**Kick-off: automatic solder paste printer, inline**

Our dealers serve small electronics assemblers who still print paste by hand or on semi-automatic tables. They want a printer that stands in the line, takes each board, prints it through a stencil and passes it on unattended. We plan 300 a year. It is a middle-priced machine: cost counts in every choice, but the print must be good enough for fine-pitch parts.

**Work**
- Boards from 50 × 50 to 450 × 350 mm, 0.4 to 4 mm thick, up to 4 kg. Two edges are bare for 5 mm; parts may hang 25 mm below.
- Customers' existing framed stencils: 400 × 300 to 650 × 550 mm, frames 20 to 30 mm thick.
- Paste within 0.05 mm of the pads, even if the board arrives 2 mm off both ways and 1° turned, all at once.
- Printing force settable from 5 to 98 N.
- One board every 45 s, not counting cleaning. The stencil's underside is cleaned without an operator.

**Line and site**
- Board path 885 to 920 mm above the floor; signals to both neighbours by IPC-SMEMA-9851.
- 220 V single phase, 700 W at most; workshop air at 0.6 MPa.
- Dry indoor workshop, with paste and cleaning solvent about.
- At most 1300 mm along the line, 1650 mm deep and 1800 mm high when closed, operator controls included. At most 400 kg.

**Safety and service**
- Opening a cover, or the emergency stop, halts all drives. Nothing heavy may fall when power or air goes.
- Hands must be kept from moving parts while it runs.
- Dealers install and repair it. Parts that wear should be ones they can buy locally.

Processes and suppliers are open. Please come back with a layout, the loads behind it, and a plain list of whatever falls short.

**Design reasoning**

## What the brief turns into

The hardest job is a 450 × 350 mm, 4 kg board under 98 N of squeegee force: 98 + 39 ≈ 140 N down on the supports. The alignment range must cover shift and turn together. The smallest board lies against the fixed rail, up to 150 mm from the turning centre, so 1° also moves it 2.6 mm sideways.

## How board, stencil and camera meet

| Choice | Taken | Rejected, and why |
|---|---|---|
| Closing the gap | Stencil comes down 130 mm | Raising the conveyor: the alignment stage would ride on the lift's guides instead of standing on the frame |
| Finding the marks | Camera drives between board and stencil, looking both ways | Fixed camera beside the stencil: a 450 mm board must clear half a 650 mm frame, so it would travel 550 mm after it is measured |
| Alignment | Three screws push one platform on four balls | Stacked X, Y and turntable: a 4 kg board leaving 532 mm from the middle puts 21 N m on one turntable bearing |
| Printing force | Air cylinder with load cell | Fixed blade height: force would follow every error in board height |

The 130 mm is 9 mm below the camera unit, about 111 mm for the unit with its cable box, 4 mm above it and 6 mm for the ledges that carry the stencil.

## Holding boards from 0.4 to 4 mm

Belts carry the board at its 5 mm edges, with at least 26 mm free above the lowered supports. An air cylinder then raises the supports 40 mm and lifts a 2 mm board 12 mm off the belts, until its top is flush with the clamp strips. Thickness changes once a job, so it is set by hand: a knob drives the lift's carrier along 45° guides, 1.4 mm of height a turn.

The Ø32 cylinder gives 0.6 × 804 = 482 N. Less about 80 N of table and tooling and 140 N of printing, some 260 N still holds the four posts against their stops.

## Correcting position

Each screw has ±5 mm. The two Y pivots stand 205 mm apart, so 1° takes 1.8 mm of each; with 2 mm of shift that is 3.8 mm. X needs 2 + 2.6 = 4.6 mm. A full step of the 2 mm lead is 0.01 mm, and the nuts are free of backlash.

Weight keeps the platform on its balls. A 4 kg board at the far rail end tips it with 39 N × 332 mm = 13 N m; about 33 kg (estimate) resists with 65 N m.

## The squeegee

The blade is 0.3 mm spring steel at 60°, with 14 mm free. With 98 N down and as much drag over 300 mm, it bends at (49 + 85) N × 14 mm / 4.5 mm³ ≈ 420 MPa. Its yoke rocks ±1.8° so that the blade levels itself. A 450 mm pair hangs on a rack for long boards.

## Forces, axis by axis

Stepper figures are at half the holding torque; moving masses are estimates to be weighed.

| Axis | Needs | Has |
|---|---|---|
| Stencil lift, two 16 × 5 ball screws | 60 kg: 590 N | 1600 N |
| Camera, 16 mm lead | 18 kg at 4 m/s²: 72 N | 212 N |
| Print stroke, 10 mm lead | drag, at most about 98 N | 339 N |
| Squeegee height, Tr8 × 4 | 98 N | 148 N |
| Alignment, Tr8 × 2 | 33 kg at 0.5 m/s²: 17 N, plus rolling drag | 198 N |
| Belts, each | 39 × 0.3 / 2 = 6 N | 0.2 N m / 10.5 mm = 19 N at the pulley; belt slip to be tested |

At 400 mm/s the camera's screws turn at 1500 rpm; a 5 mm lead would need 4800. Print head and camera beam each have one screw, on the right. The camera's Y scale sits on the left, where racking shows most.

The lift's weight exceeds the 98 N push of the squeegee, so its screws stay loaded one way. Its brake holds 2 N m against 590 × 5 / 2π = 0.47 N m.

## One milled plane under everything

Stage, the lift columns' bushes and camera posts all stand on a steel deck. Deck, ring and joists are welded first into a table 60 mm high; its seats are then milled in one set-up, and legs and posts follow. Milling the finished frame would need a far larger machine.

## Pieces at 300 a year

This volume pays for programs, jigs and extrusion dies, but not for press tools.

| Family | Material | Process, and what it asks |
|---|---|---|
| Frame, deck | S235 | Sawn tube and laser-cut plate, welded; 10 mm deck leaves 8 mm at the seats |
| Covers | DC01, 1.2 mm | Laser, bent or rolled, painted; flanges stop short of round corners |
| Platform, beams, housings | 6061-T6 | Milled or sawn bar; pockets have round corners for the cutter |
| Squeegee holders, suction bar | 6063-T6 | Extruded and sawn; one section serves both holder lengths |
| Clamp strips | Stainless 304 | Sawn flat bar, counterbored |
| Blades | Spring steel 301 | Laser-cut strip |
| Pivots; wear pads | C45; O1 | Turned; pads hardened and ground |
| Window | Toughened glass, 4 mm | Cut and ground by a glazier, then toughened; no slot or holes, which could crack it |

Motors, guides, ball screws, bearings, cylinders, valves, cameras and supplies are bought.

## Cleaning

A paper cassette rides behind the camera beam. Two cylinders press the paper to the foil, a spray tube wets it and a blower draws through it.

## What stops, and what holds

The emergency stop and the hood and door switches drop two contactors in series, and a valve vents the working air. Stencil clamps and beam locks are fed ahead of that valve and keep hold. A check valve keeps a raised support table up, so thickness can be set with the hood open.

Drag chains serve camera and print head, a slack loop serves the lift, and the vacuum hose has its own loop.

## Assembly and service

1. Weld the deck table, mill it, weld it into the frame, paint with the seats masked.
2. Fit lift drive, electrics and air panel.
3. Fit the stage, then the platform with supports and conveyor.
4. Fit camera gantry and cleaner, then the lift frame. Peel its column shims in 0.05 mm layers until the stencil lies parallel to the clamps.
5. Lay cables, close the covers, level, and teach the printing height.

The stencil slides in from the front with the hood open. Most electrics lie behind the door, the breaker behind the right side panel; air settings are reached from the back.

## Check against the brief

| Target | Verdict |
|---|---|
| Board sizes, thickness, 4 kg | Sizes and thickness met inside the machine. Belt slip at 4 kg is to be tested. Missed at the handover: a 50 mm board bridges less than 25 mm, but the belts' flat run ends 20 mm inside the cabinet, and a neighbour's 20 mm roller with its belt adds at least 11 mm. The belts must reach out through the board openings, round thinner end rollers, until the neighbour's lie nearer than that: two 20 mm rollers with their belts fill 22 mm, and aligning moves the rails' ends up to 5 mm (2 of shift, 3 of turn). To be worked out: the thinner rollers' bearings, the belts' new path, and how far the neighbours' belts stand out |
| 5 mm edges, 25 mm below | Met for a flat board: 26.4 mm free at the 0.4 mm setting, more for thicker boards. Thin, wide boards sag between the belts; to be tested. By its own weight alone, one of 0.4 × 350 mm sags some 12 mm (at 20 GPa), far beyond the 1.4 mm to spare under 25 mm parts: may such boards come on a carrier plate of their own size? |
| Stencil frames | Met for size; clamps take 16 to 34 mm. A 300 mm deep frame centred on its board is held by the front pair of clamps only, with 2 × 121 N. Their grip against 98 N of drag is to be tested; if it slips, a further pair is needed |
| 2 mm and 1° together | Not shown: the board alone uses 4.6 of 5 mm, which leaves 0.4 mm for error in placing the stencil. Its frame has 0.6 mm of play between beams that are set by eye on a rule. To be worked out: more X travel, or a finer way to set the beams |
| Paste within 0.05 mm | To be tested |
| 5 to 98 N | 98 N met, at 0.31 MPa; 5 N to be tested against friction |
| 45 s a board | About 27 s of moves at rated speeds; starts, stops and image work to be tested |
| Automatic cleaning | Provided; result to be tested |
| Path 885 to 920 mm | Met, by the feet: 870 mm as drawn, and they wind out 15 to 50 mm more |
| Line signals | Provided at two rear sockets; to be tested with neighbours |
| 220 V, 0.6 MPa | Met: the mains side is laid out for 230 V, 5% more; printing needs 0.31 MPa at the squeegee and 220 / 804 = 0.27 MPa at the supports |
| Paste and solvent about | To be tested. The window is toughened glass, as solvent can craze acrylic. It is a plain pane, held by its upper and lower edges and with the light bar behind it, as a long slot for the bar or holes near the edge could crack it in toughening. At 3.1 kg it weighs twice as much as acrylic, so the hood has gas springs of 120 N; with 100 N, up to 11 N m would pull it shut. Fully open, they give 2 × 120 N × 0.173 m = 42 N m against about 40 N m of hood (estimate), too little to spare as springs weaken with age and cold: the hood needs a locking stay |
| 700 W | Not shown: the supplies can give 350 + 350 + 54 = 754 W. What runs at once is to be summed, held under the limit by the program if need be, and measured |
| 1300 × 1650 × 1800 mm | Met: 1148 × 1461 × 1623 mm, feet out |
| 400 kg | Open: 350 kg is specified, not summed. The pieces' masses are to be added up, with those still missing; to be weighed |
| Covers and stop halt drives | Missed: hood, door and stop button cut the power of all motors but the cooling fan's, but moving axes may coast, and the screwed covers have no switches. The hood needs a lock that holds until the axes stand, and each screwed cover over moving parts a switch in the stop circuit. To be worked out: what tells the lock that the axes stand, and where lock, switches and their leads find room |
| Nothing heavy falls | Met while the belts are whole, missed when one breaks: the brake is on the motor, so a broken belt frees one lift screw. Each screw needs a power-off brake of its own, good for the full 0.47 N m. To be worked out: its place, as only 12 mm is free under the screws, and what closes it if a belt breaks while the lift moves. The cleaner sinks up to 20 mm without air, and needs a check valve like the support table's |
| Hands kept out | Missed: the 770 × 80 mm board openings admit a hand and need tunnels to the neighbours. To be worked out: the tunnels' length and shape, which depend on the gap to each neighbour and on the longer belts |
| Locally bought wear parts | Partly met: blades, wear pads and ball screws with machined ends come from us. Every dealer gets their drawings, so that local shops can make them |
| Cost | Not costed; prices at 300 a year are to be gathered before release |

Other trade-offs:
- Frames under 530 mm wide need the clamp strips' ends removed. Under 500 mm they also need narrow paper and wiper strip, with the outer jets taped.
- Lift housings and their plate, and camera housing and carriage, are reamed together and replaced as sets.
- Welding the legs after milling may pull the deck. The shims correct the stencil, not the camera posts. The seats are to be measured after welding; if they have moved, the posts need shims too.
- The console reaches 154 mm past the cabinet, in front of the next machine. We must ask you whether it bars that machine's covers.

## Not yet safe to reach into

The longer belts, longer X travel or finer beam setting, hood lock and stay, cover switches, screw brakes, cleaner's check valve and tunnels that the table asks for are not yet in the model that follows. All of them hold up release.

design.py (build123d, millimetres) builds the pieces and their assembly, and ends with product, the parts list, where each made piece names the folder of its shop programs. Its other words: bodies: what moves as one, the first standing still; joins: how the copies of a body hold; joints: a tree, each at 0 in the pose drawn; stops: copies that meet at the end of a range; loops: pins that close a linkage; couples: gears, screws, belts and cables; cables: drawn only; order: each copy with the way it comes from, and how far; show: about six seconds of the product at work; yearly: how many are made in a year; spec: the ratings, loads, sizes and flows of such a product; drives: what moves each axis; tools: tool points with their payload; tolerances: datums, sizes and fits that matter, by piece. Part 1 of 7:

FILE: design.py
"""Inline solder paste printer for boards up to 450 x 350.

x runs along the conveyor from the middle of the hood, y from the front face to the back, z up from the floor.

Sizes come first, then the pieces unit by unit, each unit followed by its assembly in the order of the shop.
Screw holes are given once, with their screws, and every piece takes its own by screw_holes()."""
import functools
import math
from contextlib import contextmanager

from build123d import *


# ---------------------------------------------------------------- sizes: cabinet
X_LEFT, X_RIGHT, DEPTH = -452, 540, 1270
X_MID = (X_LEFT + X_RIGHT) / 2
Z_BOTTOM, Z_SHOULDER, Z_TOP = 113, 1345, 1414
SHEET, BEND_R = 1.2, 2.4  # cover gauge and outer bend radius
BAY, PANEL = 399, 396  # half widths: between the white bands, and of hood and door
BILGE_R, SHOULDER_R, HOOD_R, DOOR_R = 75, 45, 40, 40
SILL_TOP, DOOR_BOTTOM, DOOR_TOP, STRIP_BOTTOM, STRIP_TOP, HOOD_BOTTOM = 158, 161, 649, 652, 790, 793
RETURN, RETURN_Z = 25, (205, 1285)  # depth of the edge flanges, and how far they run on the bands
BAND_TOE, TOE_SCREWS, TOE_SCREW_Z = 329, (341, 388), 148
WINDOW_W, WINDOW_Z, WINDOW_R, GLASS, GLASS_LAP = 610, (875, 1343), 20, 4, 12
LIGHT_BAR_L, LIGHT_BAR_Z = 406, 1308
HANDLE_L, HANDLE_H, HANDLE_OUT, HANDLE_T, HANDLE_Z = 262, 20, 34, 10, 834
LATCH_X, LATCH_Z, LATCH_W, LATCH_H = -375, 421, 28, 86
DOOR_HINGE, DOOR_HINGE_Z, DOOR_HINGE_L, DOOR_HINGE_D, DOOR_HINGE_BORE = (397.5, -3.92), (252, 597), 44, 10, 7
SIDE_PANEL_Y, SIDE_PANEL_Z = (50, 1250), (655, 1287)
SIDE_SCREW_Z, SIDE_SCREW_Y = (695, 960, 1227), (352, 648, 944)
OPENING_Y, OPENING_Z = (263, 1033), (810, 890)
HOOD_DEPTH, HOOD_HINGE_X, HOOD_HINGE_UP, HOOD_SWING = 560, 250, 5, 70  # hinge line
STRUT_FOOT, STRUT_HEAD, STRUT_PAD_T, STUD_STAND = (400, 1284), (80, 1362), 10, 12  # gas springs
HOOD_WEB_T = 2
STRUT_X = PANEL - SHEET - HOOD_WEB_T - STRUT_PAD_T - STUD_STAND
REAR_LAP, REAR_SCREW_X = 418, 409  # rear covers
FOOT_D, FOOT_PITCH, FOOT_Y = 96, 716, 72
COLUMN_X, STOP_Z, BUTTON_Z, ISOLATOR_X, ISOLATOR_Z = 497, 1178, (1133, 1100), 486, 698
BREAKER_X, BREAKER_SCREW_Z = 477, (777, 843)
SHELF_X, SHELF_Z, SHELF_OUT, SHELF_T = (405, 694), (945, 1044), 165, 2
SHELF_SCREW_X, SHELF_SCREW_Z, USB_X, USB_Z, USB_PITCH = (426, 506), (969, 1021), (454, 498), (986, 1005), 30
MONITOR_W, MONITOR_H, MONITOR_T, MONITOR_FOOT, MONITOR_TIP, VESA, VESA_UP = 236, 372, 36, (533, -64, 1203), 8, 75, 200
BEACON_AT, BEACON_H = (474, 1047), 102

# ---------------------------------------------------------------- sizes: welded frame
TUBE, TUBE_WALL, BASE_H, POST_W = 50, 2.5, 40, 20
LEG_X, LEG_Y = 360, (70, DEPTH - SHEET - TUBE / 2)
BASE_Z = SILL_TOP - BASE_H
DECK_Z, DECK_T, DECK_SKIM, DECK_X = 600, 8, 2, 420  # height and thickness at the milled seats, and their depth
RING_Z = DECK_Z - DECK_T - TUBE
RING_X, JOIST_Y, BEARER_H = 395, (440, 770), 50
STOP_LUG_T, LUG_Z, DOOR_LUG_Z, BUFFER_X = 6, 900, 300, 365
POST_TOP, ARCH_T, ARCH_Y = 1300, 3, (HOOD_DEPTH + 3, DEPTH - 42)
ARCH_KNEE, ARCH_CLEAR, BRACE_X = 40, 350, 345  # height of its arms; half widths between its feet, and between their braces

BOARD_MAX, BOARD_MIN_W, BOARD_THICKNESS = (450, 350), 50, (0.4, 4)
ALIGN_TRAVEL, ALIGN_SPAN = 5, 205  # opposed, the two Y drives turn the platform by 2.8 degrees
STENCIL_SIZE, STENCIL_MIN_W, STENCIL_TUBE, FOIL = (650, 550), 400, 30, 0.15
PRINT_STROKE, SQUEEGEE_H, BLADE_ANGLE = 420, 65, 60
BLADE_T = 0.3

# ---------------------------------------------------------------- sizes: the axes
BELT_Z, CLAMP_Z, FRONT_RAIL_Y = 870, 884, 430
BOARD = (250, 200, 2)  # the job that the machine is set for
STAGE_Y = FRONT_RAIL_Y + BOARD_MAX[1] / 2
SUPPORT_STROKE, CLAMP_STROKE = 40, 2
LIFT_STROKE, LIFT_LEAD, LIFT_Y = 130, 5, 660
LIFT_TRAVEL = LIFT_STROKE + 2  # with a reserve; the printing height is taught
STENCIL_Z = CLAMP_Z + LIFT_STROKE
SIDE_X, COLUMN_D, COLUMN_Y = 350, 30, (130, 1190)
BEAM_W, BEAM_H = 40, 60  # section of the camera tracks and of the lift's side beams
TRACK_X, TRACK_Z, CAMERA_BEAM_Y, LENS_Y = 395, 880, 1030, 940
CAMERA_Y_RANGE, CAMERA_X_RANGE, CAMERA_LEAD = (-755, 5), (-BOARD_MAX[0] / 2, BOARD_MAX[0] / 2), 16
HEAD_Y, PRINT_LEAD, SQUEEGEE_LIFT, SQUEEGEE_L, LONG_SQUEEGEE_L = 405, 10, 40, 300, BOARD_MAX[0]
PRINT_RANGE = [STAGE_Y - HEAD_Y + s * (PRINT_STROKE / 2 + 13) for s in (-1, 1)]  # to the bumpers: a blade runs 24 past the widest board
WIPER_STROKE, WIPER_RISE, STOPPER_STROKE = 20, 18, 30  # the paper meets the foil 2 before its cylinders' end, and is pressed on with about 40 N
AIR = 0.6  # MPa

# ---------------------------------------------------------------- materials and standards
ALU, STEEL, SHEET_STEEL, STAINLESS = "aluminium 6061-T6", "mild steel S235", "steel DC01", "stainless steel 304"
GALVANISED = "galvanised steel DX51D"
WHITE, GREY, FRAME_GREY = "#f1f1f5 paint", "#97979a paint", "#d8d8dc paint"
CLEAR_ANODISED, BLACK_ANODISED = "aluminium", "black anodised aluminium"
PITCH = {3: 0.5, 4: 0.7, 5: 0.8, 6: 1.0, 8: 1.25, 10: 1.5, 16: 2.0}
TAP_DRILL = {3: 2.5, 4: 3.3, 5: 4.2, 6: 5.0, 8: 6.8, 10: 8.5, 16: 14.0}
CLEARANCE = {3: 3.4, 4: 4.5, 5: 5.5, 6: 6.6, 8: 9.0, 10: 11.0}
COUNTERBORE = {3: 6.5, 4: 8.0, 5: 9.5, 6: 11.0, 8: 15.0, 10: 18.0}
SOCKET_HEAD = {3: (5.5, 2.5), 4: (7, 3), 5: (8.5, 4), 6: (10, 5), 8: (13, 6), 10: (16, 8)}  # across, key
NUT = {4: (7, 3.2), 5: (8, 4.7), 6: (10, 5.2), 8: (13, 6.8), 16: (24, 14.8)}  # across flats, high
SCREW_LENGTHS = (4, 5, 6, 8, 10, 12, 14, 16, 18, 20, 22, 25, 30, 35, 40, 45, 50, 55, 60, 70)
SCREW_HEADS = {"socket": ("Screw", "ISO4762"), "button": ("Button screw", "ISO7380"), "flush": ("Flush screw", "ISO10642")}
LEAD_IN, BREAK_OUT, CORNER_R = 0.5, 0.02, 6.5  # a 12 mm end mill clears such an inside corner
DRILL_POINT = 0.3  # height of a 118 degree point, in diameters
UP, DOWN, LEFT, RIGHT, FRONT, BACK = (0, 0, 1), (0, 0, -1), (-1, 0, 0), (1, 0, 0), (0, -1, 0), (0, 1, 0)
SIDES = (-1, 1)
CUT = Mode.SUBTRACT
VIEW = {"x": (Plane.YZ, 1), "y": (Plane.XZ, -1), "z": (Plane.XY, 1)}  # sketches are (y, z), (x, z) and (x, y)


# ---------------------------------------------------------------- features; each works on the open BuildPart
def outline(corners):
    """A face through corners (u, v) or (u, v, radius)."""
    points, ends, edges = [Vector(*c[:2]) for c in corners], [], []
    for k, corner in enumerate(corners):
        here = points[k]
        if len(corner) < 3 or not corner[2]:
            ends.append((here, here))
            continue
        back, on = (points[k - 1] - here).normalized(), (points[(k + 1) % len(points)] - here).normalized()
        half, radius = math.acos(back.dot(on)) / 2, corner[2]
        ends.append((here + back * (radius / math.tan(half)), here + on * (radius / math.tan(half))))
        edges.append(Edge.make_three_point_arc(ends[-1][0], here + (back + on).normalized() * (radius / math.sin(half) - radius),
                                               ends[-1][1]))
    edges += [Edge.make_line(a[1], b[0]) for a, b in zip(ends, ends[1:] + ends[:1]) if (a[1] - b[0]).length > 1e-6]
    return Face(Wire(edges))


def prism(axis, corners, start, end, mode=Mode.ADD):
    """Extrudes an outline along x, y or z from start to end."""
    plane, sign = VIEW[axis]
    extrude(plane.offset(sign * min(start, end)) * outline(corners), amount=abs(end - start), dir=plane.z_dir * sign, mode=mode)


def rectangle(u, v, radius=0):
    return [(u[0], v[0], radius), (u[1], v[0], radius), (u[1], v[1], radius), (u[0], v[1], radius)]


def about(size, middle=0):
    return middle - size / 2, middle + size / 2


def both_ways(half):
    """An outline that is symmetric about u = 0, from its half at u > 0."""
    return [*half, *[(-c[0], *c[1:]) for c in reversed(half)]]


def grid(us, vs):
    return [(u, v) for u in us for v in vs]


def row(count, pitch, middle=0):
    return [middle + (k - (count - 1) / 2) * pitch for k in range(count)]


def block(x, y, z, mode=Mode.ADD):
    with Locations((sum(x) / 2, sum(y) / 2, sum(z) / 2)):
        Box(abs(x[1] - x[0]), abs(y[1] - y[0]), abs(z[1] - z[0]), mode=mode)


def rounds(axis, d, centres, start, end, mode=Mode.ADD):
    """Cylinders along x, y or z."""
    plane, sign = VIEW[axis]
    with Locations(*[plane.offset(sign * (start + end) / 2).location * Pos(u, v) for u, v in centres]):
        Cylinder(d / 2, abs(end - start), mode=mode)


def bores(axis, d, centres, start, end):
    rounds(axis, d, centres, start, end, CUT)


def seats_for(axis, d, centres, mouth, floor):
    """Bored seats with a lead-in at the mouth."""
    plane, sign = VIEW[axis]
    bores(axis, d, centres, mouth, floor)
    for u, v in centres:
        with Locations(facing(plane.offset(sign * mouth).from_local_coords((u, v)), plane.z_dir * (sign * (floor - mouth)))):
            Cone(d / 2 + LEAD_IN, d / 2, LEAD_IN, align=(Align.CENTER, Align.CENTER, Align.MIN), mode=CUT)


def turned(profile, mode=Mode.ADD):
    """Revolves corners (radius, z) about z."""
    revolve(Plane.XZ * outline(profile), Axis.Z, mode=mode)


def hexagon(flats):
    return [(flats / math.sqrt(3) * math.cos(k * math.pi / 3), flats / math.sqrt(3) * math.sin(k * math.pi / 3)) for k in range(6)]


def folded(axis, path, thickness, start, end):
    """Bent sheet: path (u, v) or (u, v, radius) is one face, and the metal lies on its left (right, if thickness is negative)."""
    points, inner = [Vector(*p[:2]) for p in path], []
    ways = [(b - a).normalized() for a, b in zip(points, points[1:])]
    for k, here in enumerate(points):
        before, after = ways[max(k - 1, 0)], ways[min(k, len(ways) - 1)]
        moved = here + Vector(-before.Y - after.Y, before.X + after.X) * (thickness / (1 + before.dot(after)))
        inner.append((moved.X, moved.Y, path[k][2] - thickness * math.copysign(1, before.cross(after).Z) if len(path[k]) > 2 else 0))
    prism(axis, [*path, *reversed(inner)], start, end)


def screw_holes(name):
    """Drills, counterbores, reams and taps the open part for every screw and dowel that passes or enters a copy of it."""
    part, tools = BuildPart._get_context().part, []
    for hole in holes.get(name, []):
        d, depth = hole["d"], hole["depth"]
        mouth, tip = d / 2, []
        if hole["kind"] in ("tap", "ream"):
            line = Axis(hole["at"], hole["way"])
            wall = min(s for p, _ in part.find_intersection_points(line) if (s := (p - line.position).dot(line.direction)) > 0.2)
            core, drilled = (TAP_DRILL[d], depth + 3 * PITCH[d]) if hole["kind"] == "tap" else (d, depth + 1)
            hole["through"] = round(wall, 2) if drilled + d * DRILL_POINT + 1 > wall else 0
            if hole["through"]:
                depth = max(wall, min(depth, wall + 1))
            else:
                tip = [(core / 2, depth), (core / 2, drilled), (0, drilled + core * DRILL_POINT)]
        if hole["kind"] == "flush":
            mouth = 1.12 * d
            wall_line = [(mouth, 0), (CLEARANCE[d] / 2, mouth - CLEARANCE[d] / 2), (CLEARANCE[d] / 2, depth)]
        else:
            wall_line = [(d / 2, depth + BREAK_OUT * (hole["kind"] == "plain"))]
        section = outline([(0, -BREAK_OUT), (mouth, -BREAK_OUT), *wall_line, *(tip or [(0, wall_line[-1][1])])])
        tools.append(Plane(hole["at"], z_dir=hole["way"]).location * Solid.revolve(Plane.XZ * section, 360, Axis.Z))
    if tools:
        add(tools, mode=CUT)


# ---------------------------------------------------------------- the lists that the assembly fills
pieces, makers, places, holes, body_of, bench_of, sockets = {}, {}, {}, {}, {}, {}, {}
order, joins, joints, couples, loops, stops, drives, cables = [], [], [], [], [], [], [], []
frames, benches, links = [Location()], [order], ["frame"]
rivet_steps = []  # rivet nuts are set in the painted frame, before anything is screwed to it
reamed_together = []


def listed(name, entry):
    def register(maker):
        pieces[name], makers[name] = entry, functools.cache(maker)
        return makers[name]
    return register


def made(name, material, finish, **more):
    return listed(name, {"folder": name.lower().replace(" ", "_"), "material": material, "finish": finish, **more})


def bought(name, sold_as, material, finish, grams, threads=(), **more):
    return listed(name, {"bought": sold_as, "material": material, "finish": finish, "grams": grams,
                         **({"threads": list(threads)} if threads else {}), **more})


def thread(d, start, end, male=False, pitch=None):
    return {"male": male, "d": d, "pitch": pitch or PITCH[d], "from": list(start), "to": list(end)}


@contextmanager
def at(location=None, link=None):
    """What follows is given in these coordinates, and belongs to this moving link."""
    frames.append(frames[-1] * (location or Location()))
    links.append(link or links[-1])
    yield
    frames.pop()
    links.pop()


def point(p):
    return [round(v, 4) for v in (frames[-1] * Pos(*p)).position]


def direction(v):
    return [round(c, 6) for c in ((frames[-1] * Pos(*v)).position - frames[-1].position).normalized()]


def facing(p, z, x=None):
    """The place at p whose z axis points this way."""
    return Plane(p, x_dir=x, z_dir=z).location


def place(name, location=None, link=None):
    copy = f"{name}-{sum(c.rpartition('-')[0] == name for c in places) + 1}"
    places[copy], body_of[copy], bench_of[copy] = frames[-1] * (location or Location()), link or links[-1], benches[-1]
    return copy


def step(copies, comes=UP, travel=80, **more):
    benches[-1].append({"put": list(copies), "from": direction(comes), "travel": travel, **more})


def threaded_in(copies, *moves):
    """A step whose way in turns corners; the moves lead from its place outward."""
    benches[-1].append({"put": list(copies), "path": [[round(c * Vector(m).length, 3) for c in direction(m)] for m in moves]})


def put(name, location=None, comes=UP, travel=80, link=None, **on):
    """Places a copy as a step of its own; weld=, press=, glue= and the like name what it is joined to."""
    copy = place(name, location, link)
    step([copy], comes, travel)
    for how, others in on.items():
        joins.extend([copy, other, how] for other in ([others] if isinstance(others, str) else others))
    return copy


@contextmanager
def bench(name, comes=UP, travel=300, **more):
    """A unit that is built aside, and then put in as one."""
    name = f"{name} {len(places)}"
    benches.append([])
    yield
    steps = benches.pop()
    benches[-1].append({"group": name, "steps": steps})
    step([f"@{name}"], comes, travel, **more)


def hole(copy, kind, d, start, way, depth):
    name = copy.rpartition("-")[0]
    if pieces[name].get("material") != "FR4" and "folder" in pieces[name]:
        local = places[copy].inverse() * frames[-1]
        mouth = (local * Pos(start)).position
        entry = {"kind": kind, "d": d, "at": tuple(round(v, 3) for v in mouth),
                 "way": tuple(round(v, 5) for v in (local * Pos(start + way)).position - mouth), "depth": round(depth, 2)}
        if entry not in holes.setdefault(name, []):
            holes[name].append(entry)


def screw(d, points, way, thick, through, into, sink=0, bite=None, head="socket", nut=None, rivet=None, clear=2):
    """Screws at points on the face of into. They go this way through thick, less a counterbore of sink, and enter by bite at most.
    nut: the thickness of into, if it is a sheet with a clinch nut behind it, which is pressed in on that sheet's bench.
    rivet: the wall of into, if it is a part of the frame that takes a rivet nut. Without into, they enter loose nuts.
    Screws on moving links, and all set screws, get medium threadlocker."""
    way, grip, (title, standard) = Vector(way).normalized(), thick - sink, SCREW_HEADS[head]
    bite = RIVET_NUT[d][1] if rivet else bite
    length = max(l for l in SCREW_LENGTHS if l <= grip + (bite or 2 * d) + 1e-6)
    name, copies = f"{title} M{d}x{length}", []
    if name not in pieces:
        listed(name, {"bought": f"{standard} M{d}x{length}",
                      **({"finish": "zinc steel"} if head == "button" else {})})(lambda: make_screw(head, d, length))
    for p in map(Vector, points):
        for k, copy in enumerate([through] if isinstance(through, str) else through):
            hole(copy, *(("flush", d) if head == "flush" and not k else ("plain", CLEARANCE[d])), p - way * thick, way, thick)
            if sink and not k:
                hole(copy, "sunk", COUNTERBORE[d], p - way * thick, way, sink)
        if nut:
            hole(into, "plain", CLINCH_SHANK, p, way, nut)
            copy = place("Clinch nut M4", facing(p + way * nut, way), body_of[into])
            joins.append([copy, into, "press"])
            bench_of[into].append({"put": [copy], "from": direction(way), "travel": 6})
        elif rivet:
            hole(into, "plain", RIVET_NUT[d][0], p, way, rivet)
            copy = place(f"Rivet nut M{d}", facing(p, way), body_of[into])
            joins.append([copy, into, "crimp"])  # upset behind the wall; drawn without its bulge
            rivet_steps.append({"put": [copy], "from": direction(-way), "travel": RIVET_NUT[d][1] + 2})
        elif into:
            hole(into, "tap", d, p, way, math.ceil(length - grip + 1.5 * PITCH[d]))
        copies.append(place(name, facing(p - way * grip, -way), body_of.get(into)))
    step(copies, -way, length + sink + clear)
    return copies


def dowel(d, length, points, way, thick, through, into, together=False):
    """Pins that are driven flush with through, once it is screwed down; points lie on the face of into.
    together: their holes are reamed through both pieces as these stand screwed together, and the two stay a pair."""
    name, way, copies = f"Dowel {d}x{length}", Vector(way), []
    pair = [copy.rpartition("-")[0] for copy in (through, into)]
    if together and pair not in reamed_together:
        reamed_together.append(pair)
    if name not in pieces:
        listed(name, {"bought": f"ISO2338 {d}x{length}"})(lambda: make_dowel(d, length))
    for p in map(Vector, points):
        hole(through, "ream", d, p - way * thick, way, thick)
        hole(into, "ream", d, p, way, length - thick + 1)
        copies.append(place(name, facing(p - way * thick, way), body_of[into]))
        joins.append([copies[-1], through, "press"])
    step(copies, -way, length + 2)


def joint(kind, name, on, origin, axis, limits=None, **more):
    """A joint that moves the link of the same name."""
    joints.append({"name": name, "type": kind, "on": on, "moves": name, "at": point(origin), "axis": direction(axis),
                   **({"range": list(limits)} if limits else {}), **more})


def copies_of(name):
    return [location * makers[name]() for copy, location in places.items() if copy.rpartition("-")[0] == name]


# ---------------------------------------------------------------- standard fasteners
CLINCH_SHANK, WASHER_T = 5.4, 1.6
RIVET_NUT = {3: (5, 9, 4.5), 4: (6, 10, 5.5), 5: (7, 12, 6.5), 6: (9, 14, 8)}  # hole, long, threaded


def make_screw(head, d, length):
    across, key = SOCKET_HEAD[d]
    tip = [(0, -length), (0.38 * d, -length), (d / 2, 0.12 * d - length)]
    top, key, profile = {
        "socket": (d, key, [(d / 2, 0), (across / 2, 0), (across / 2, 0.9 * d), (across / 2 - 0.1 * d, d), (0, d)]),
        "button": (0.55 * d, 0.62 * d, [(d / 2, 0), (0.95 * d, 0), (0.95 * d, 0.08 * d),
                                        (0.75 * d, 0.38 * d, 0.8 * d), (0.42 * d, 0.55 * d), (0, 0.55 * d)]),
        "flush": (0, 0.62 * d, [(d / 2, -0.62 * d), (1.12 * d, 0), (0, 0)])}[head]
    with BuildPart() as part:
        turned(tip + profile)
        prism("z", hexagon(key), top - 0.45 * d, top, CUT)
    return part.part


def make_dowel(d, length):
    r, lead = d / 2 + 0.006, d / 8  # m6
    with BuildPart() as pin:
        turned([(0, 0), (r - lead / 2, 0), (r, lead), (r, length - lead), (r - lead / 2, length), (0, length)])
    return pin.part


def make_nut(d, flats, high):
    with BuildPart() as nut:
        prism("z", hexagon(flats), 0, high)
        turned([(d / 2, 0), (flats / 2, 0), (0.6 * flats, 0.1 * high), (0.6 * flats, 0.9 * high), (flats / 2, high), (d / 2, high)],
               Mode.INTERSECT)
    return nut.part


def make_ring(bore, outside, length):
    with BuildPart() as ring:
        turned(rectangle((bore / 2, outside / 2), (0, length)))
    return ring.part


for size in (4, 8, 16):
    listed(f"Nut M{size}", {"bought": f"ISO4032 M{size}"})(lambda size=size: make_nut(size, *NUT[size]))


def make_rivet_nut(d):
    outside, long, threaded = RIVET_NUT[d]
    neck = outside / 2 - 0.6
    with BuildPart() as nut:
        turned([(neck, 0), (outside / 2, 0), (outside / 2, long), (d / 2, long), (d / 2, long - threaded), (neck, long - threaded)])
    return nut.part


for size, (_, long, threaded) in RIVET_NUT.items():
    bought(f"Rivet nut M{size}", f"blind rivet nut M{size}, small flush head, sheet 0.5 to 3", "steel",
           "zinc steel", round(0.08 * size ** 2, 1),
           [thread(size, (0, 0, long - threaded), (0, 0, long))])(functools.partial(make_rivet_nut, size))
listed("Washer M6", {"bought": "ISO7089 M6"})(lambda: make_ring(6.4, 12, WASHER_T))


@listed("Nylon-insert nut M4", {"bought": "ISO10511 M4"})
def make_nylon_insert_nut():
    flats, high = NUT[4]
    with BuildPart() as nut:
        add(make_nut(4, flats, high))
        turned([(2, high), (3.3, high), (3.3, 4.5), (2.8, 5), (2, 5)])
    return nut.part


@listed("Clinch nut M4", {"bought": "CLINCH M4"})
def make_clinch_nut():
    with BuildPart() as nut:
        turned([(2, -0.9), (CLINCH_SHANK / 2, -0.9), (CLINCH_SHANK / 2, 0), (3.95, 0), (3.95, 2), (2, 2)])
    return nut.part


# ================================================================ parts that the axes share
NEMA = {17: {"side": 42.3, "holes": 31, "pilot": 22}, 23: {"side": 56.4, "holes": 47.14, "pilot": 38.1}}
GUIDES = {  # rail: wide, high, hole pitch, screw, counterbore; carriage: top, wide, long, hole pitches, thread depth; grams a metre and a carriage
    "12": dict(w=12, h=8, pitch=25, screw=3, sink=4.5, top=13, wide=27, long=34.7, holes=(15, 20), deep=3.5, grams=(650, 34)),
    "15M": dict(w=15, h=10, pitch=40, screw=3, sink=4.5, top=16, wide=32, long=42.1, holes=(20, 25), deep=4, grams=(1060, 59)),
    "15": dict(w=15, h=15, pitch=60, screw=4, sink=5.3, top=28, wide=34, long=61.4, holes=(26, 26), deep=5, grams=(1450, 180))}
GUIDE_TOP, CARRIAGE_PAIR = GUIDES["15"]["top"], 66
BEARINGS = {"608": (8, 22, 7), "6000": (10, 26, 8), "6001": (12, 28, 8)}
SEAT = {number: outside - 0.02 for number, (_, outside, _) in BEARINGS.items()}  # P7, a light press
RACE_BORE = {"608": 16, "6000": 20, "6001": 23}  # a shoulder with this bore bears on the outer ring only
SCREW_HEIGHT, HOUSING_W, HOUSING_L, CAP_T, CAP_SCREWS, BUMPER_T = 32, 60, 75, 5, 36, 10
HOUSING_FOOT_T, HOUSING_HEAD_L, HOUSING_WALL = 12, 20, 10
BALL_NUT_L, BALL_FLANGE_T, BALL_NUT_D, NUT_BLOCK_L, NUT_BLOCK_W = 50, 10, 28, 36, 52
BALL_NUT_SCREWS = grid(about(38 / math.sqrt(2)), about(38 / math.sqrt(2)))
NUT_BLOCK_SCREWS = grid(about(20), about(40))
LOW_NUT, TALL_NUT = 24, BEAM_H / 2 + GUIDE_TOP
LEAD_FLANGE, LEAD_NUT_SCREWS, LEAD_NUT_BORE = 4, about(16), 10.4
BUFFER_D, BUFFER_H, BUFFER_CORE = 10, 20, 7


def square(pitch):
    return grid(about(pitch), about(pitch))


def rail_section(g, play=0.0):
    w, waist, h = g["w"] / 2 + play, 0.4 * g["w"] + play, g["h"]
    return both_ways([(w, -play), (w, 0.45 * h), (waist, 0.58 * h), (waist, 0.68 * h), (w, 0.8 * h), (w, h + play)])


def rail_holes(g, length):
    return row(int((length - 10) // g["pitch"]) + 1, g["pitch"])


def make_rail(g, length):
    with BuildPart() as rail:
        prism("x", rail_section(g), *about(length))
        with Locations(*[(x, 0, g["h"]) for x in rail_holes(g, length)]):
            CounterBoreHole(g["screw"] / 2 + 0.25, SOCKET_HEAD[g["screw"]][0] / 2 + 0.25, g["sink"])
    return rail.part


def carriage_holes(size):
    return grid(*map(about, GUIDES[size]["holes"]))


def make_carriage(size):
    g = GUIDES[size]
    with BuildPart() as carriage:
        block(about(0.64 * g["long"]), about(g["wide"]), (0.3 * g["h"], g["top"]))
        block(about(g["long"]), about(g["wide"] - 1), (0.3 * g["h"], g["top"] - 0.8))  # end caps with wipers
        prism("x", rail_section(g, 0.05), *about(g["long"]), CUT)
        bores("z", g["screw"], carriage_holes(size), g["top"] - g["deep"], g["top"])
    return carriage.part


def guide(size, length, location, base, riders, bite=None):
    """A profile rail screwed to base in every hole, and its carriages (place along it, link), which slide on from -x."""
    g, sold = GUIDES[size], f"profile rail and carriage {size}, cut to length"
    if f"Carriage {size}" not in pieces:
        bought(f"Carriage {size}", sold, "bearing steel", "ground steel", g["grams"][1],
               [thread(g["screw"], (x, y, g["top"]), (x, y, g["top"] - g["deep"]))
                for x, y in carriage_holes(size)])(lambda: make_carriage(size))
    bought(f"Rail {size} x {length}", sold, "bearing steel", "ground steel",
           round(g["grams"][0] * length / 1000))(lambda: make_rail(g, length))
    with at(location):
        rail = put(f"Rail {size} x {length}", travel=40, link=body_of[base])
        screw(g["screw"], [(x, 0, 0) for x in rail_holes(g, length)], DOWN, g["h"], rail, base, g["sink"], bite)
        return [put(f"Carriage {size}", Pos(x, 0, 0), LEFT, length / 2 + x + g["long"] / 2 + 2, link) for x, link in riders]


def ride(size, carriage, load, thick, sink=0):
    """Screws load to a carriage."""
    g = GUIDES[size]
    with at(frames[-1].inverse() * places[carriage]):
        screw(g["screw"], [(x, y, g["top"]) for x, y in carriage_holes(size)], DOWN, thick, load, carriage, sink, g["deep"] - 0.5)


def make_stud_pin(d, length, stud_l):
    """A pin on an M4 stud, with a socket for the key in its top."""
    with BuildPart() as pin:
        turned([(0, -stud_l), (2, -stud_l), (2, 0), (d / 2, 0), (d / 2, length), (0, length)])
        prism("z", hexagon(3), length - 2.5, length, CUT)
    return pin.part


BUFFER = f"stop pin {BUFFER_D} x {BUFFER_H} with bonded urethane sleeve, M4 stud"  # a carriage meets it from the side


@bought("End buffer", BUFFER, "TPU", "black rubber", 1)
def make_end_buffer():
    with BuildPart() as buffer:
        turned([(BUFFER_CORE / 2, 0), (BUFFER_D / 2, 0), (BUFFER_D / 2, BUFFER_H, 1), (BUFFER_CORE / 2, BUFFER_H)])
    return buffer.part


@bought("End buffer core", BUFFER, "steel", "zinc steel", 6, [thread(4, (0, 0, 0), (0, 0, -6), True)])
def make_end_buffer_core():
    return make_stud_pin(BUFFER_CORE, BUFFER_H, 6)


def studded(name, seat, outward, into, d=4, depth=8, link=None):
    """Screws a part with a stud of its own into a tapped hole."""
    hole(into, "tap", d, Vector(seat), Vector(outward) * -1, depth)
    return put(name, facing(seat, outward), outward, 30, link or body_of[into])


def end_buffer(x, base):
    """Screws a buffer into base, and gives its sleeve."""
    hole(base, "tap", 4, Vector(x, 0, 0), Vector(DOWN), 8)
    core, sleeve = (place(name, Pos(x, 0, 0), body_of[base]) for name in ("End buffer core", "End buffer"))
    step([core, sleeve], UP, 30)
    return sleeve


def end_stops(name, size, base, carriage, limits):
    """A buffer beyond each end of a carriage's travel; its x axis points along the joint."""
    with at(frames[-1].inverse() * places[carriage]):
        for s, limit in zip(SIDES, limits):
            buffer = end_buffer(limit + s * (GUIDES[size]["long"] + BUFFER_D) / 2, base)
            stops.append({"joint": name, "at": limit, "between": [carriage, buffer]})


for number, (inside, outside, wide) in BEARINGS.items():
    race = inside + 0.32 * (outside - inside)
    listed(f"Bearing {number} inner ring", {"bought": f"BEARING {number}"})(functools.partial(make_ring, inside, race, wide))
    listed(f"Bearing {number} outer ring", {"bought": f"BEARING {number}"})(functools.partial(make_ring, race + 0.2, outside, wide))


def bearing(number, location, comes, housing, shaft_link, travel=30):
    inner, outer = place(f"Bearing {number} inner ring", location, shaft_link), place(f"Bearing {number} outer ring", location, body_of[housing])
    step([inner, outer], comes, travel)
    joins.append([outer, housing, "press"])
    return inner


def make_set_screw(d, length):
    with BuildPart() as grub:
        turned([(0, -length), (0.38 * d, -length), (d / 2, 0.12 * d - length), (d / 2, 0), (0, 0)])
        prism("z", hexagon(d / 2), -0.4 * length, 0, CUT)
    return grub.part


def set_screw(d, length, tip, outward, link):
    name = f"Set screw M{d}x{length}"
    if name not in pieces:
        listed(name, {"bought": f"ISO4026 M{d}x{length}"})(lambda: make_set_screw(d, length))
    put(name, facing(Vector(tip) + Vector(outward) * length, outward), outward, 15, link)


def make_motor_case(nema, length, shaft, brake=0):
    """The flange's face is z = 0, the body lies below, and the leads plug in at -y."""
    side, pitch = NEMA[nema]["side"], NEMA[nema]["holes"]
    def section(across, corner):
        return both_ways([(across / 2 - corner, -across / 2), (across / 2, corner - across / 2),
                          (across / 2, across / 2 - corner), (across / 2 - corner, across / 2)])
    with BuildPart() as case:
        prism("z", section(side, 3), -8, 0)
        prism("z", section(side - 0.6, 6), 9 - length, -8)
        prism("z", section(side, 3), -length - brake, 9 - length)
        rounds("z", NEMA[nema]["pilot"], [(0, 0)], 0, 1.6)
        block(about(14), (-side / 2 - 5, -side / 2), (1 - length, 8 - length))
        if nema == 23:
            for x, y in square(side):
                prism("z", rectangle(about(20, x), about(20, y), 4.8), -length - brake, -5, CUT)
        bores("z", 5.1 if nema == 23 else 3, square(pitch), -5, 0)
        bores("z", shaft + 0.1, [(0, 0)], 6 - length, 1.6)
    return case.part


KEY_W, KEY_L, KEY_FLOOR, KEY_ROOF = 3, 20, 3.2, 6.4  # DIN 6885 on a 10 shaft; floor and roof count from the axis


def key_at(middle, mode=Mode.ADD):
    """A parallel key, or its seat, on the -y side of a shaft along z."""
    prism("y", rectangle(about(KEY_W), about(KEY_L, middle), KEY_W / 2), -KEY_FLOOR - KEY_W, -KEY_FLOOR, mode)


@bought("Key", "parallel key DIN 6885 A 3 x 3 x 20", "steel", "bright steel", 1.4)
def make_key():
    with BuildPart() as key:
        key_at(0)
    return key.part


def make_shaft(d, start, end, flat=0, key=None):
    with BuildPart() as shaft:
        turned([(0, start), (d / 2, start), (d / 2, end - 0.5), (d / 2 - 0.5, end), (0, end)])
        if flat:
            block(about(d), (d / 2 - 0.5, d), (end - flat, end), CUT)
        if key:
            key_at(key, CUT)
    return shaft.part


def motor(name, sold, nema, length, grams, shaft, reach, flat, brake=0, key=None):
    tapped = [thread(3, (x, y, 0), (x, y, -5)) for x, y in square(NEMA[nema]["holes"])] if nema == 17 else []
    sockets[f"{name} case"] = [(0, -NEMA[nema]["side"] / 2 - 5, 4.5 - length)]
    bought(f"{name} case", sold, "steel", "black paint", grams, tapped)(lambda: make_motor_case(nema, length, shaft, brake))
    bought(f"{name} shaft", sold, "steel", "ground steel",
           round(0.0062 * shaft ** 2 * (reach + length)))(lambda: make_shaft(shaft, 6 - length, reach, flat, key))


def make_lead_nut(length):
    """z = 0 is the face of the flange that seats; the barrel points to +z."""
    with BuildPart() as nut:
        turned([(4.05, -LEAD_FLANGE), (10.9, -LEAD_FLANGE), (10.9, 0), (5.1, 0), (5.1, length), (4.05, length)])
        bores("z", 3, grid(LEAD_NUT_SCREWS, [0]), -LEAD_FLANGE, 0)
    return nut.part


def lead_nut(name, sold):
    bought(name, sold, "brass", "brass", 14, [thread(3, (x, 0, 0), (x, 0, -LEAD_FLANGE))
                                              for x in LEAD_NUT_SCREWS])(lambda: make_lead_nut(10))


def screw_motor(name, lead, reach, flat=0):
    sold = f"lead screw stepper motor 17 x 40, 0.42 N m, 1.7 A, Tr8 x {lead}, {reach} long, anti-backlash nut"
    motor(name, sold, 17, 40, 270, 8, reach, flat)
    lead_nut(f"{name} nut", sold)


def thrust(torque, lead, efficiency):
    """What a screw pushes at half of a stepper's holding torque, and at all of it."""
    force = 2000 * math.pi * torque * efficiency / lead
    return {"rated": round(force / 2), "peak": round(force)}


def screwed(name, rotor, on, lead, shaft, nut, axis, sense=1):
    """The rotor of a right-hand screw through the origin along axis; sense -1 if the joint counts the other way."""
    joint("hinge", rotor, on, (0, 0, 0), axis)
    couples.append({"follows": rotor, "drive": name, "ratio": -sense * 360 / lead, "between": [shaft, nut], "unit": True})


def lead_drive(name, title, location, plate, plate_t, nut_at, lead, speed, sense=1):
    """A lead screw stepper on plate; the screw runs along z. Gives screw and nut."""
    with at(location):
        case, shaft = place(f"{title} case", link=body_of[plate]), place(f"{title} shaft", link=f"{name} screw")
        nut = place(f"{title} nut", Pos(0, 0, nut_at), name)
        step([case, shaft, nut], DOWN, makers[f"{title} shaft"]().bounding_box().max.Z + 5)
        screw(3, [(x, y, 0) for x, y in square(NEMA[17]["holes"])], DOWN, plate_t, plate, case, 4, 4.5)
        screwed(name, f"{name} screw", body_of[plate], lead, shaft, nut, UP, sense)
    drives.append({"joint": name, "by": [case, shaft], **thrust(0.42, lead, 0.3 if lead < 4 else 0.45), "speed": speed})
    return shaft, nut


def fix_lead_nut(nut, lug, thick):
    with at(frames[-1].inverse() * places[nut]):
        return screw(3, [(x, 0, 0) for x in LEAD_NUT_SCREWS], DOWN, thick, lug, nut, bite=LEAD_FLANGE)


def make_ball_screw(length, drive_end, key):
    """Along z from the shoulder of the fixed bearings; the drive end lies below."""
    end = -36 - drive_end
    with BuildPart() as shaft:
        turned([(0, end), (4.5, end), (5, end + 0.5), (5, -36), (6, -36), (6, 0), (7.2, 0), (8, 0.8),
                (8, length - 0.8), (7.2, length), (5, length),
                (5, length + 11), (4.8, length + 11), (4.8, length + 12.1), (5, length + 12.1),
                (5, length + 13.5), (4.5, length + 14), (0, length + 14)])
        block(about(10), (4.5, 6), (end, -38), CUT)
        if key:
            key_at(key, CUT)
    return shaft.part


def make_ball_nut():
    with BuildPart() as nut:
        turned([(8.1, -BALL_FLANGE_T), (24, -BALL_FLANGE_T), (24, 0), (BALL_NUT_D / 2, 0),
                (BALL_NUT_D / 2, BALL_NUT_L - BALL_FLANGE_T - 0.8),
                (BALL_NUT_D / 2 - 0.8, BALL_NUT_L - BALL_FLANGE_T), (8.1, BALL_NUT_L - BALL_FLANGE_T)])
        block(about(60), about(40), about(200), Mode.INTERSECT)
        bores("z", 5.5, BALL_NUT_SCREWS, -BALL_FLANGE_T, 0)
    return nut.part


def ball_screw(name, lead, travel, drive_end=15, key=None):
    length = round(CAP_T + 2 * BUMPER_T + BALL_NUT_L + travel)
    sold = f"ball screw and nut 16 x {lead}, C7, thread {length} long, journals ground j5"
    bought(f"{name} ball screw", sold, "bearing steel", "bright steel", round(1.45 * length + 45),
           [thread(12, (0, 0, -36), (0, 0, -22), True, 1)])(lambda: make_ball_screw(length, drive_end, key))
    bought(f"{name} ball nut", sold, "bearing steel", "grey steel", 220)(make_ball_nut)
    return length


@bought("Lock nut", "bearing lock nut M12 x 1 with spacer nose", "steel", "blackened steel", 20,
        [thread(12, (0, 0, -6), (0, 0, -14), False, 1)])
def make_lock_nut():
    with BuildPart() as nut:
        prism("z", hexagon(19), -14, -6)
        rounds("z", 16.5, [(0, 0)], -6, 0)
        bores("z", 12, [(0, 0)], -14, -6)
        bores("z", 12.2, [(0, 0)], -6, 0)
    return nut.part


@bought("Coupling", "jaw coupling 25 x 30, bores 8 and 10, 5 N m", "aluminium", "aluminium", 32,
        [thread(4, (0, 4, z), (0, 12.5, z)) for z in (-5, -25)])
def make_coupling():
    with BuildPart() as coupling:
        turned([(5, 0), (12.5, 0), (12.5, -10), (12, -10), (12, -20), (12.5, -20), (12.5, -30), (4, -30), (4, -14), (5, -14)])
        bores("y", 4, [(0, -5), (0, -25)], 0, 12.5)
    return coupling.part


@bought("Circlip", "shaft circlip DIN 471 10 x 1", "spring steel", "blackened steel", 0.4, flexible=True)
def make_circlip():
    with BuildPart() as clip:
        turned(rectangle((4.8, 6.6), (0, 1)))
        block(about(1.5), (0, 8), (0, 1), CUT)
    return clip.part


bought("Screw bumper", "urethane bumper ring 28 x 17 x 10", "TPU", "#c8781e rubber", 5)(lambda: make_ring(17, 28, BUMPER_T))
motor("Axis motor", "closed-loop stepper motor NEMA 23, 56 x 76 with its encoder, 1.2 N m, 2.8 A", 23, 76, 800, 8, 21, 15)


@made("Drive housing", ALU, BLACK_ANODISED)
def make_drive_housing():
    """Holds a ball screw's fixed bearings in line with its motor. The screw runs along z, and the foot lies at -y."""
    with BuildPart() as housing:
        block(about(HOUSING_W), (-SCREW_HEIGHT, HOUSING_W / 2), (-HOUSING_L, 0))
        block(about(HOUSING_W), (HOUSING_FOOT_T - SCREW_HEIGHT, HOUSING_W / 2), (HOUSING_WALL - HOUSING_L, -HOUSING_HEAD_L), CUT)
        seats_for("z", SEAT["6001"], [(0, 0)], 0, -2 * BEARINGS["6001"][2])
        bores("z", RACE_BORE["6001"], [(0, 0)], -HOUSING_HEAD_L, 0)
        bores("z", NEMA[23]["pilot"] + 0.1, [(0, 0)], -HOUSING_L, HOUSING_WALL - HOUSING_L)  # NEMA 23 pilot
        screw_holes("Drive housing")
    return housing.part


@made("Bearing cap", ALU, BLACK_ANODISED)
def make_bearing_cap():
    side, corner, opening = CAP_SCREWS + 12, 5, 21
    with BuildPart() as cap:
        prism("z", rectangle(about(side), about(side), corner), 0, CAP_T)
        bores("z", opening, [(0, 0)], 0, CAP_T)
        screw_holes("Bearing cap")
    return cap.part


@made("End block", ALU, BLACK_ANODISED)
def make_end_block():
    foot, head, top, lip, deep = 32, 18, 19, 3, 13  # foot and head are half widths
    ledge = HOUSING_FOOT_T - SCREW_HEIGHT
    with BuildPart() as end:
        prism("z", both_ways([(foot, -SCREW_HEIGHT), (foot, ledge), (head, ledge, 3.5), (head, top, 8)]), -lip, deep)
        seats_for("z", SEAT["6000"], [(0, 0)], deep, 0)
        bores("z", RACE_BORE["6000"], [(0, 0)], -lip, 0)
        screw_holes("End block")
    return end.part


def nut_block(name, high):
    with BuildPart() as holder:
        prism("z", both_ways([(NUT_BLOCK_W / 2, -21, 6), (NUT_BLOCK_W / 2, high)]), 0, NUT_BLOCK_L)
        bores("z", BALL_NUT_D + 0.5, [(0, 0)], 0, NUT_BLOCK_L)
        screw_holes(name)
    return holder.part


@made("Low nut block", ALU, BLACK_ANODISED)
def make_low_nut_block():
    return nut_block("Low nut block", LOW_NUT)


@made("Tall nut block", ALU, BLACK_ANODISED)
def make_tall_nut_block():
    return nut_block("Tall nut block", TALL_NUT)


def fixed_end(housing, rotor):
    """Two bearings, their cap and a bumper in a housing whose mouth is z = 0."""
    wide = BEARINGS["6001"][2]
    rings = [bearing("6001", Pos(0, 0, -k * wide), UP, housing, rotor) for k in (2, 1)]
    cap = put("Bearing cap")
    screw(4, [(x, y, 0) for x, y in square(CAP_SCREWS)], DOWN, CAP_T, cap, housing)
    return rings, put("Screw bumper", Pos(0, 0, CAP_T), glue=cap)


def ball_drive(name, title, lead, limits, sense, base, holder, turn, speed):
    """Motor, housing, ball screw and end block on base. The screw runs along z from its shoulder; sense is -1 if the joint counts toward the motor.
    Gives the nut's holder, whose top is turned by turn from +y."""
    rotor, length = f"{name} screw", ball_screw(title, lead, limits[1] - limits[0])
    near, far = limits[::sense]
    seat = CAP_T + BUMPER_T + BALL_FLANGE_T + abs(near)
    with bench("ball screw drive", BACK, 70):
        housing = put("Drive housing")
        rings, bumper = fixed_end(housing, rotor)
        with bench("ball screw", UP, 60):
            shaft, nut = place(f"{title} ball screw", link=rotor), place(f"{title} ball nut", Pos(0, 0, seat) * Rot(0, 0, turn), name)
            step([shaft, nut])
            with at(Pos(0, 0, seat) * Rot(0, 0, turn)):
                rider = put(holder, None, UP, length, name)
                screw(5, [(x, y, 0) for x, y in BALL_NUT_SCREWS], UP, BALL_FLANGE_T, nut, rider)
        put("Lock nut", Pos(0, 0, -2 * BEARINGS["6001"][2]), DOWN, 70, rotor)
        with bench("end block", UP, 40):
            end = put("End block", Pos(0, 0, length + 3))
            far_bumper = put("Screw bumper", Pos(0, 0, length - BUMPER_T), DOWN, glue=end)
        # The far bearing is pressed on before the motor is fitted: an anvil reaches the screw's drive end through the motor's pilot bore.
        rings.append(bearing("6000", Pos(0, 0, length + 3), UP, end, rotor))
        put("Circlip", Pos(0, 0, length + 11.05), UP, 20, rotor, snap=shaft)
        put("Coupling", Pos(0, 0, -38), DOWN, 50, rotor)
        case, axle = place("Axis motor case", Pos(0, 0, -HOUSING_L) * Rot(0, 0, 180)), place("Axis motor shaft", Pos(0, 0, -HOUSING_L), rotor)
        step([case, axle], DOWN, 40)
        screw(5, [(x, y, -HOUSING_L) for x, y in square(NEMA[23]["holes"])], UP, 5, case, housing, bite=9)
        set_screw(4, 8, (0, 4.5, -43), BACK, rotor)
        set_screw(4, 8, (0, 3.5, -63), BACK, rotor)
    joins.extend([ring, shaft, "press"] for ring in rings)
    screw(6, [(x, -SCREW_HEIGHT, z) for x, z in grid(about(42), (-55, -32))], FRONT, HOUSING_FOOT_T, housing, base)
    screw(5, [(x, -SCREW_HEIGHT, length + 8) for x in about(50)], FRONT, HOUSING_FOOT_T, end, base)
    screwed(name, rotor, links[-1], lead, shaft, nut, UP, sense)
    stops.extend({"joint": name, "at": limit, "between": [nut, other]} for limit, other in ((near, bumper), (far, far_bumper)))
    drives.append({"joint": name, "by": [case, axle], **thrust(1.2, lead, 0.9), "speed": speed})
    return rider


def hang_on_nut(rider, high, load, thick, sink=0):
    with at(frames[-1].inverse() * places[rider]):
        screw(5, [(x, high, NUT_BLOCK_L / 2 + z) for z, x in NUT_BLOCK_SCREWS], FRONT, thick, load, rider, sink, 8)


REED = (5, 3, 22)  # a reed switch in a cylinder's groove: wide, proud, long
ROD_PAD_L = 3

def make_cylinder_body(side, length, rod, pitch, bolt, switch):
    """The rod leaves at z = 0 toward +z; two ports open at -y, and a reed switch may lie at +y."""
    with BuildPart() as barrel:
        prism("z", rectangle(about(side), about(side), side / 8), -length, 0)
        if switch:
            block(about(REED[0]), (side / 2, side / 2 + REED[1]), about(REED[2], switch))
        bores("z", rod + 0.1, [(0, 0)], 3 - length, 0)
        bores("z", bolt, square(pitch), -length, 0)
        bores("y", 4.2, [(0, -6), (0, 6 - length)], -side / 2, 4 - side / 2)
    return barrel.part


def make_piston_rod(d, inside, out, tapped=0, stud=0, pad=0, pad_l=ROD_PAD_L):
    with BuildPart() as rod:
        rounds("z", d, [(0, 0)], -inside, out)
        if tapped:
            bores("z", tapped, [(0, 0)], out - 2 * tapped, out)
        if stud:
            rounds("z", stud, [(0, 0)], out, out + 2 * stud)
        if pad:
            rounds("z", pad, [(0, 0)], out - pad_l, out)
    return rod.part


def air_cylinder(name, sold, side, length, rod, pitch, bolt, inside, out, tapped=0, stud=0, pad=0, ends=0, switch=None, pad_l=ROD_PAD_L):
    """ends: the thread in the body's four corner holes, if they are tapped. switch: how far along the body its reed switch lies."""
    corners = [thread(ends, (x, y, z), (x, y, z + way * 2.5 * ends)) for x, y in square(pitch)
               for z, way in ((0, -1), (-length, 1))] if ends else []
    tip = [thread(tapped, (0, 0, out), (0, 0, out - 2 * tapped))] if tapped else [thread(stud, (0, 0, out), (0, 0, out + 2 * stud), True)] if stud else []
    sockets[f"{name} body"] = [(0, -side / 2, -6), (0, -side / 2, 6 - length), (0, side / 2 + REED[1], switch)][:3 if switch else 2]
    bought(f"{name} body", sold, "aluminium", "aluminium", round(0.0021 * side ** 2 * length),
           corners)(lambda: make_cylinder_body(side, length, rod, pitch, bolt, switch))
    bought(f"{name} rod", sold, "stainless steel", "stainless steel", round(0.007 * rod ** 2 * (inside + out)),
           tip)(lambda: make_piston_rod(rod, inside, out, tapped, stud, pad, pad_l))


def air_drive(name, by, bore, speed, count=1, rod=0):
    """rod is given where the cylinder works by pulling."""
    force = count * AIR * math.pi / 4 * (bore ** 2 - rod ** 2)
    drives.append({"joint": name, "by": list(by), "rated": round(0.85 * force), "peak": round(force), "speed": speed})


def diagonal(pitch):
    return [(s * pitch / 2, s * pitch / 2) for s in SIDES]


def make_ball_bush(bore, outside, length, flange, flange_t, pitch, bolt, sink=0):
    with BuildPart() as bush:
        prism("z", rectangle(about(flange), about(flange), flange / 8), 0, flange_t)
        rounds("z", outside, [(0, 0)], 0, length)
        bores("z", bore + 0.04, [(0, 0)], 0, length)
        bores("z", bolt, square(pitch), 0, flange_t)
        if sink:
            bores("z", COUNTERBORE[int(bolt)], square(pitch), flange_t - sink, flange_t)
    return bush.part


def belt_outline(wheels, grow):
    """Round wheels (u, v, radius) taken anticlockwise; a negative radius is a wheel on the belt's back."""
    spans = []
    for (u0, v0, r0), (u1, v1, r1) in zip(wheels, wheels[1:] + wheels[:1]):
        a = math.atan2(v1 - v0, u1 - u0) - math.asin((r1 - r0) / math.hypot(u1 - u0, v1 - v0))
        out = Vector(math.sin(a), -math.cos(a))
        spans.append((Vector(u0, v0) + out * (r0 + grow), Vector(u1, v1) + out * (r1 + grow)))
    edges = [Edge.make_line(a, b) for a, b in spans]
    edges += [Edge.make_tangent_arc(b, b - a, c) for (a, b), (c, _) in zip(spans, spans[1:] + spans[:1])]
    return Face(Wire(edges))


def make_belt(wheels, thickness, width):
    with BuildPart() as belt:
        extrude(belt_outline(wheels, thickness), width, UP)
        extrude(belt_outline(wheels, 0), width, UP, mode=CUT)
    return belt.part


def make_pulley(bore, d, flange, hub, hub_l, face, tracks, screw_d, keyed):
    """The hub stands on z = 0; the teeth are drawn as their tip circle."""
    rim = 1.5 if face > 8 else 1
    long = hub_l + tracks * (face + 2 * rim)
    with BuildPart() as pulley:
        rounds("z", hub, [(0, 0)], 0, hub_l)
        for k in range(tracks):
            z = hub_l + k * (face + 2 * rim)
            turned([(0, z), (flange / 2, z), (flange / 2, z + rim), (d / 2, z + rim), (d / 2, z + rim + face),
                    (flange / 2, z + rim + face), (flange / 2, z + 2 * rim + face), (0, z + 2 * rim + face)])
        bores("z", bore, [(0, 0)], 0, long)
        if keyed:
            block(about(KEY_W + 0.02), (-KEY_ROOF, 0), (0, long), CUT)
        bores("y", screw_d, [(0, hub_l / 2)], 0, hub / 2)
    return pulley.part


def pulley(name, sold, grams, bore, d, flange, hub, hub_l, face, tracks, screw_d, keyed=False):
    bought(name, sold, "aluminium", "aluminium", grams, [thread(screw_d, (0, bore / 2, hub_l / 2),
            (0, hub / 2, hub_l / 2))])(lambda: make_pulley(bore, d, flange, hub, hub_l, face, tracks, screw_d, keyed))


# A belt is laid on slack, and its idler is then drawn along a slot. With a belt of the nominal length it stands off the slot's middle.
TENSIONER_R, TENSIONER_SLOT, TENSIONER_OFF = 11, (6.6, 24), 8  # radius; the slot's width and travel


def make_tensioner_stud(start, end):
    with BuildPart() as stud:
        turned([(3, 0), (8, 0), (8, start - 0.2), (6, start - 0.2), (6, end + 0.2), (8, end + 0.2),
                (8, end + 1.5), (0, end + 1.5), (0, 10), (3, 10)])
    return stud.part


def make_tensioner_roller(start, end):
    with BuildPart() as roller:
        turned(rectangle((6.05, TENSIONER_R), (start, end)))
    return roller.part


def tensioner(name, start, end):
    sold = f"belt idler {2 * TENSIONER_R} x {end - start}, ball bearings, on a stud tapped M6"
    bought(f"{name} stud", sold, "steel", "bright steel", end + 1,
           [thread(6, (0, 0, 0), (0, 0, 10))])(lambda: make_tensioner_stud(start, end))
    bought(f"{name} roller", sold, "steel", "bright steel", 2 * (end - start))(lambda: make_tensioner_roller(start, end))


def tensioner_slot(axis, u, v, start, end):
    wide, travel = TENSIONER_SLOT
    prism(axis, rectangle(about(wide, u), about(travel + wide, v), wide / 2), start, end, CUT)


def fit_tensioner(name, link, location, thick):
    """It stands along z on a slotted plate of this thickness, and is clamped from behind. Gives the roller."""
    with at(location):
        stud, roller = place(f"{name} stud"), place(f"{name} roller", link=link)
        step([stud, roller], UP, 30)
        washer = put("Washer M6", Pos(0, 0, -thick - WASHER_T), DOWN, 10)
        screw(6, [(0, 0, 0)], UP, thick + WASHER_T, washer, stud, bite=9)
        joint("hinge", link, links[-1], (0, 0, 0), UP)
    return roller


SENSOR_H, SENSOR_SPOT, SENSOR_TAIL, FLAG_D, FLAG_GAP, FLAG_LEAD = 7, 10, 11, 8, 1, 2


def make_flat_sensor():
    """Looks up from a spot at -x of its screw; the lead leaves at +x."""
    with BuildPart() as sensor:
        prism("z", rectangle((-SENSOR_SPOT - 4, SENSOR_TAIL), about(8), 1), 0, SENSOR_H)
        bores("z", 3.2, [(0, 0)], 0, SENSOR_H)
    return sensor.part


bought("Home sensor", "inductive proximity sensor 24 V, 2.5 mm, flat, top sensing, NPN", "PBT", "#e0a018 plastic", 8)(make_flat_sensor)


def make_home_flag(length):
    with BuildPart() as flag:
        turned([(0, -6), (2, -6), (2, 0), (FLAG_D / 2, 0), (FLAG_D / 2, length), (0, length)])
        block(about(FLAG_D), about(1), (length - 1.2, length), CUT)
    return flag.part


def home_flag(seat, outward, into, length):
    """A steel post that comes within FLAG_GAP of a home sensor's spot before the axis meets its stop."""
    name = f"Home flag {length}"
    if name not in pieces:
        bought(name, f"round steel standoff 8 x {length}, M4 stud, slotted", "steel", "zinc steel", round(0.4 * length + 0.6, 1),
               [thread(4, (0, 0, 0), (0, 0, -6), True)])(lambda: make_home_flag(length))
    studded(name, seat, outward, into)


JUNCTION, JUNCTION_SCREWS = (32, 26, 92), about(18)
sockets["Junction box"] = [(u * JUNCTION[0] / 2, v * JUNCTION[1] / 2, z) for u, v in ((1, 0), (0, 1), (-1, 0), (0, -1))
                           for z in (86, 72, 58, 44, 30, 16)]
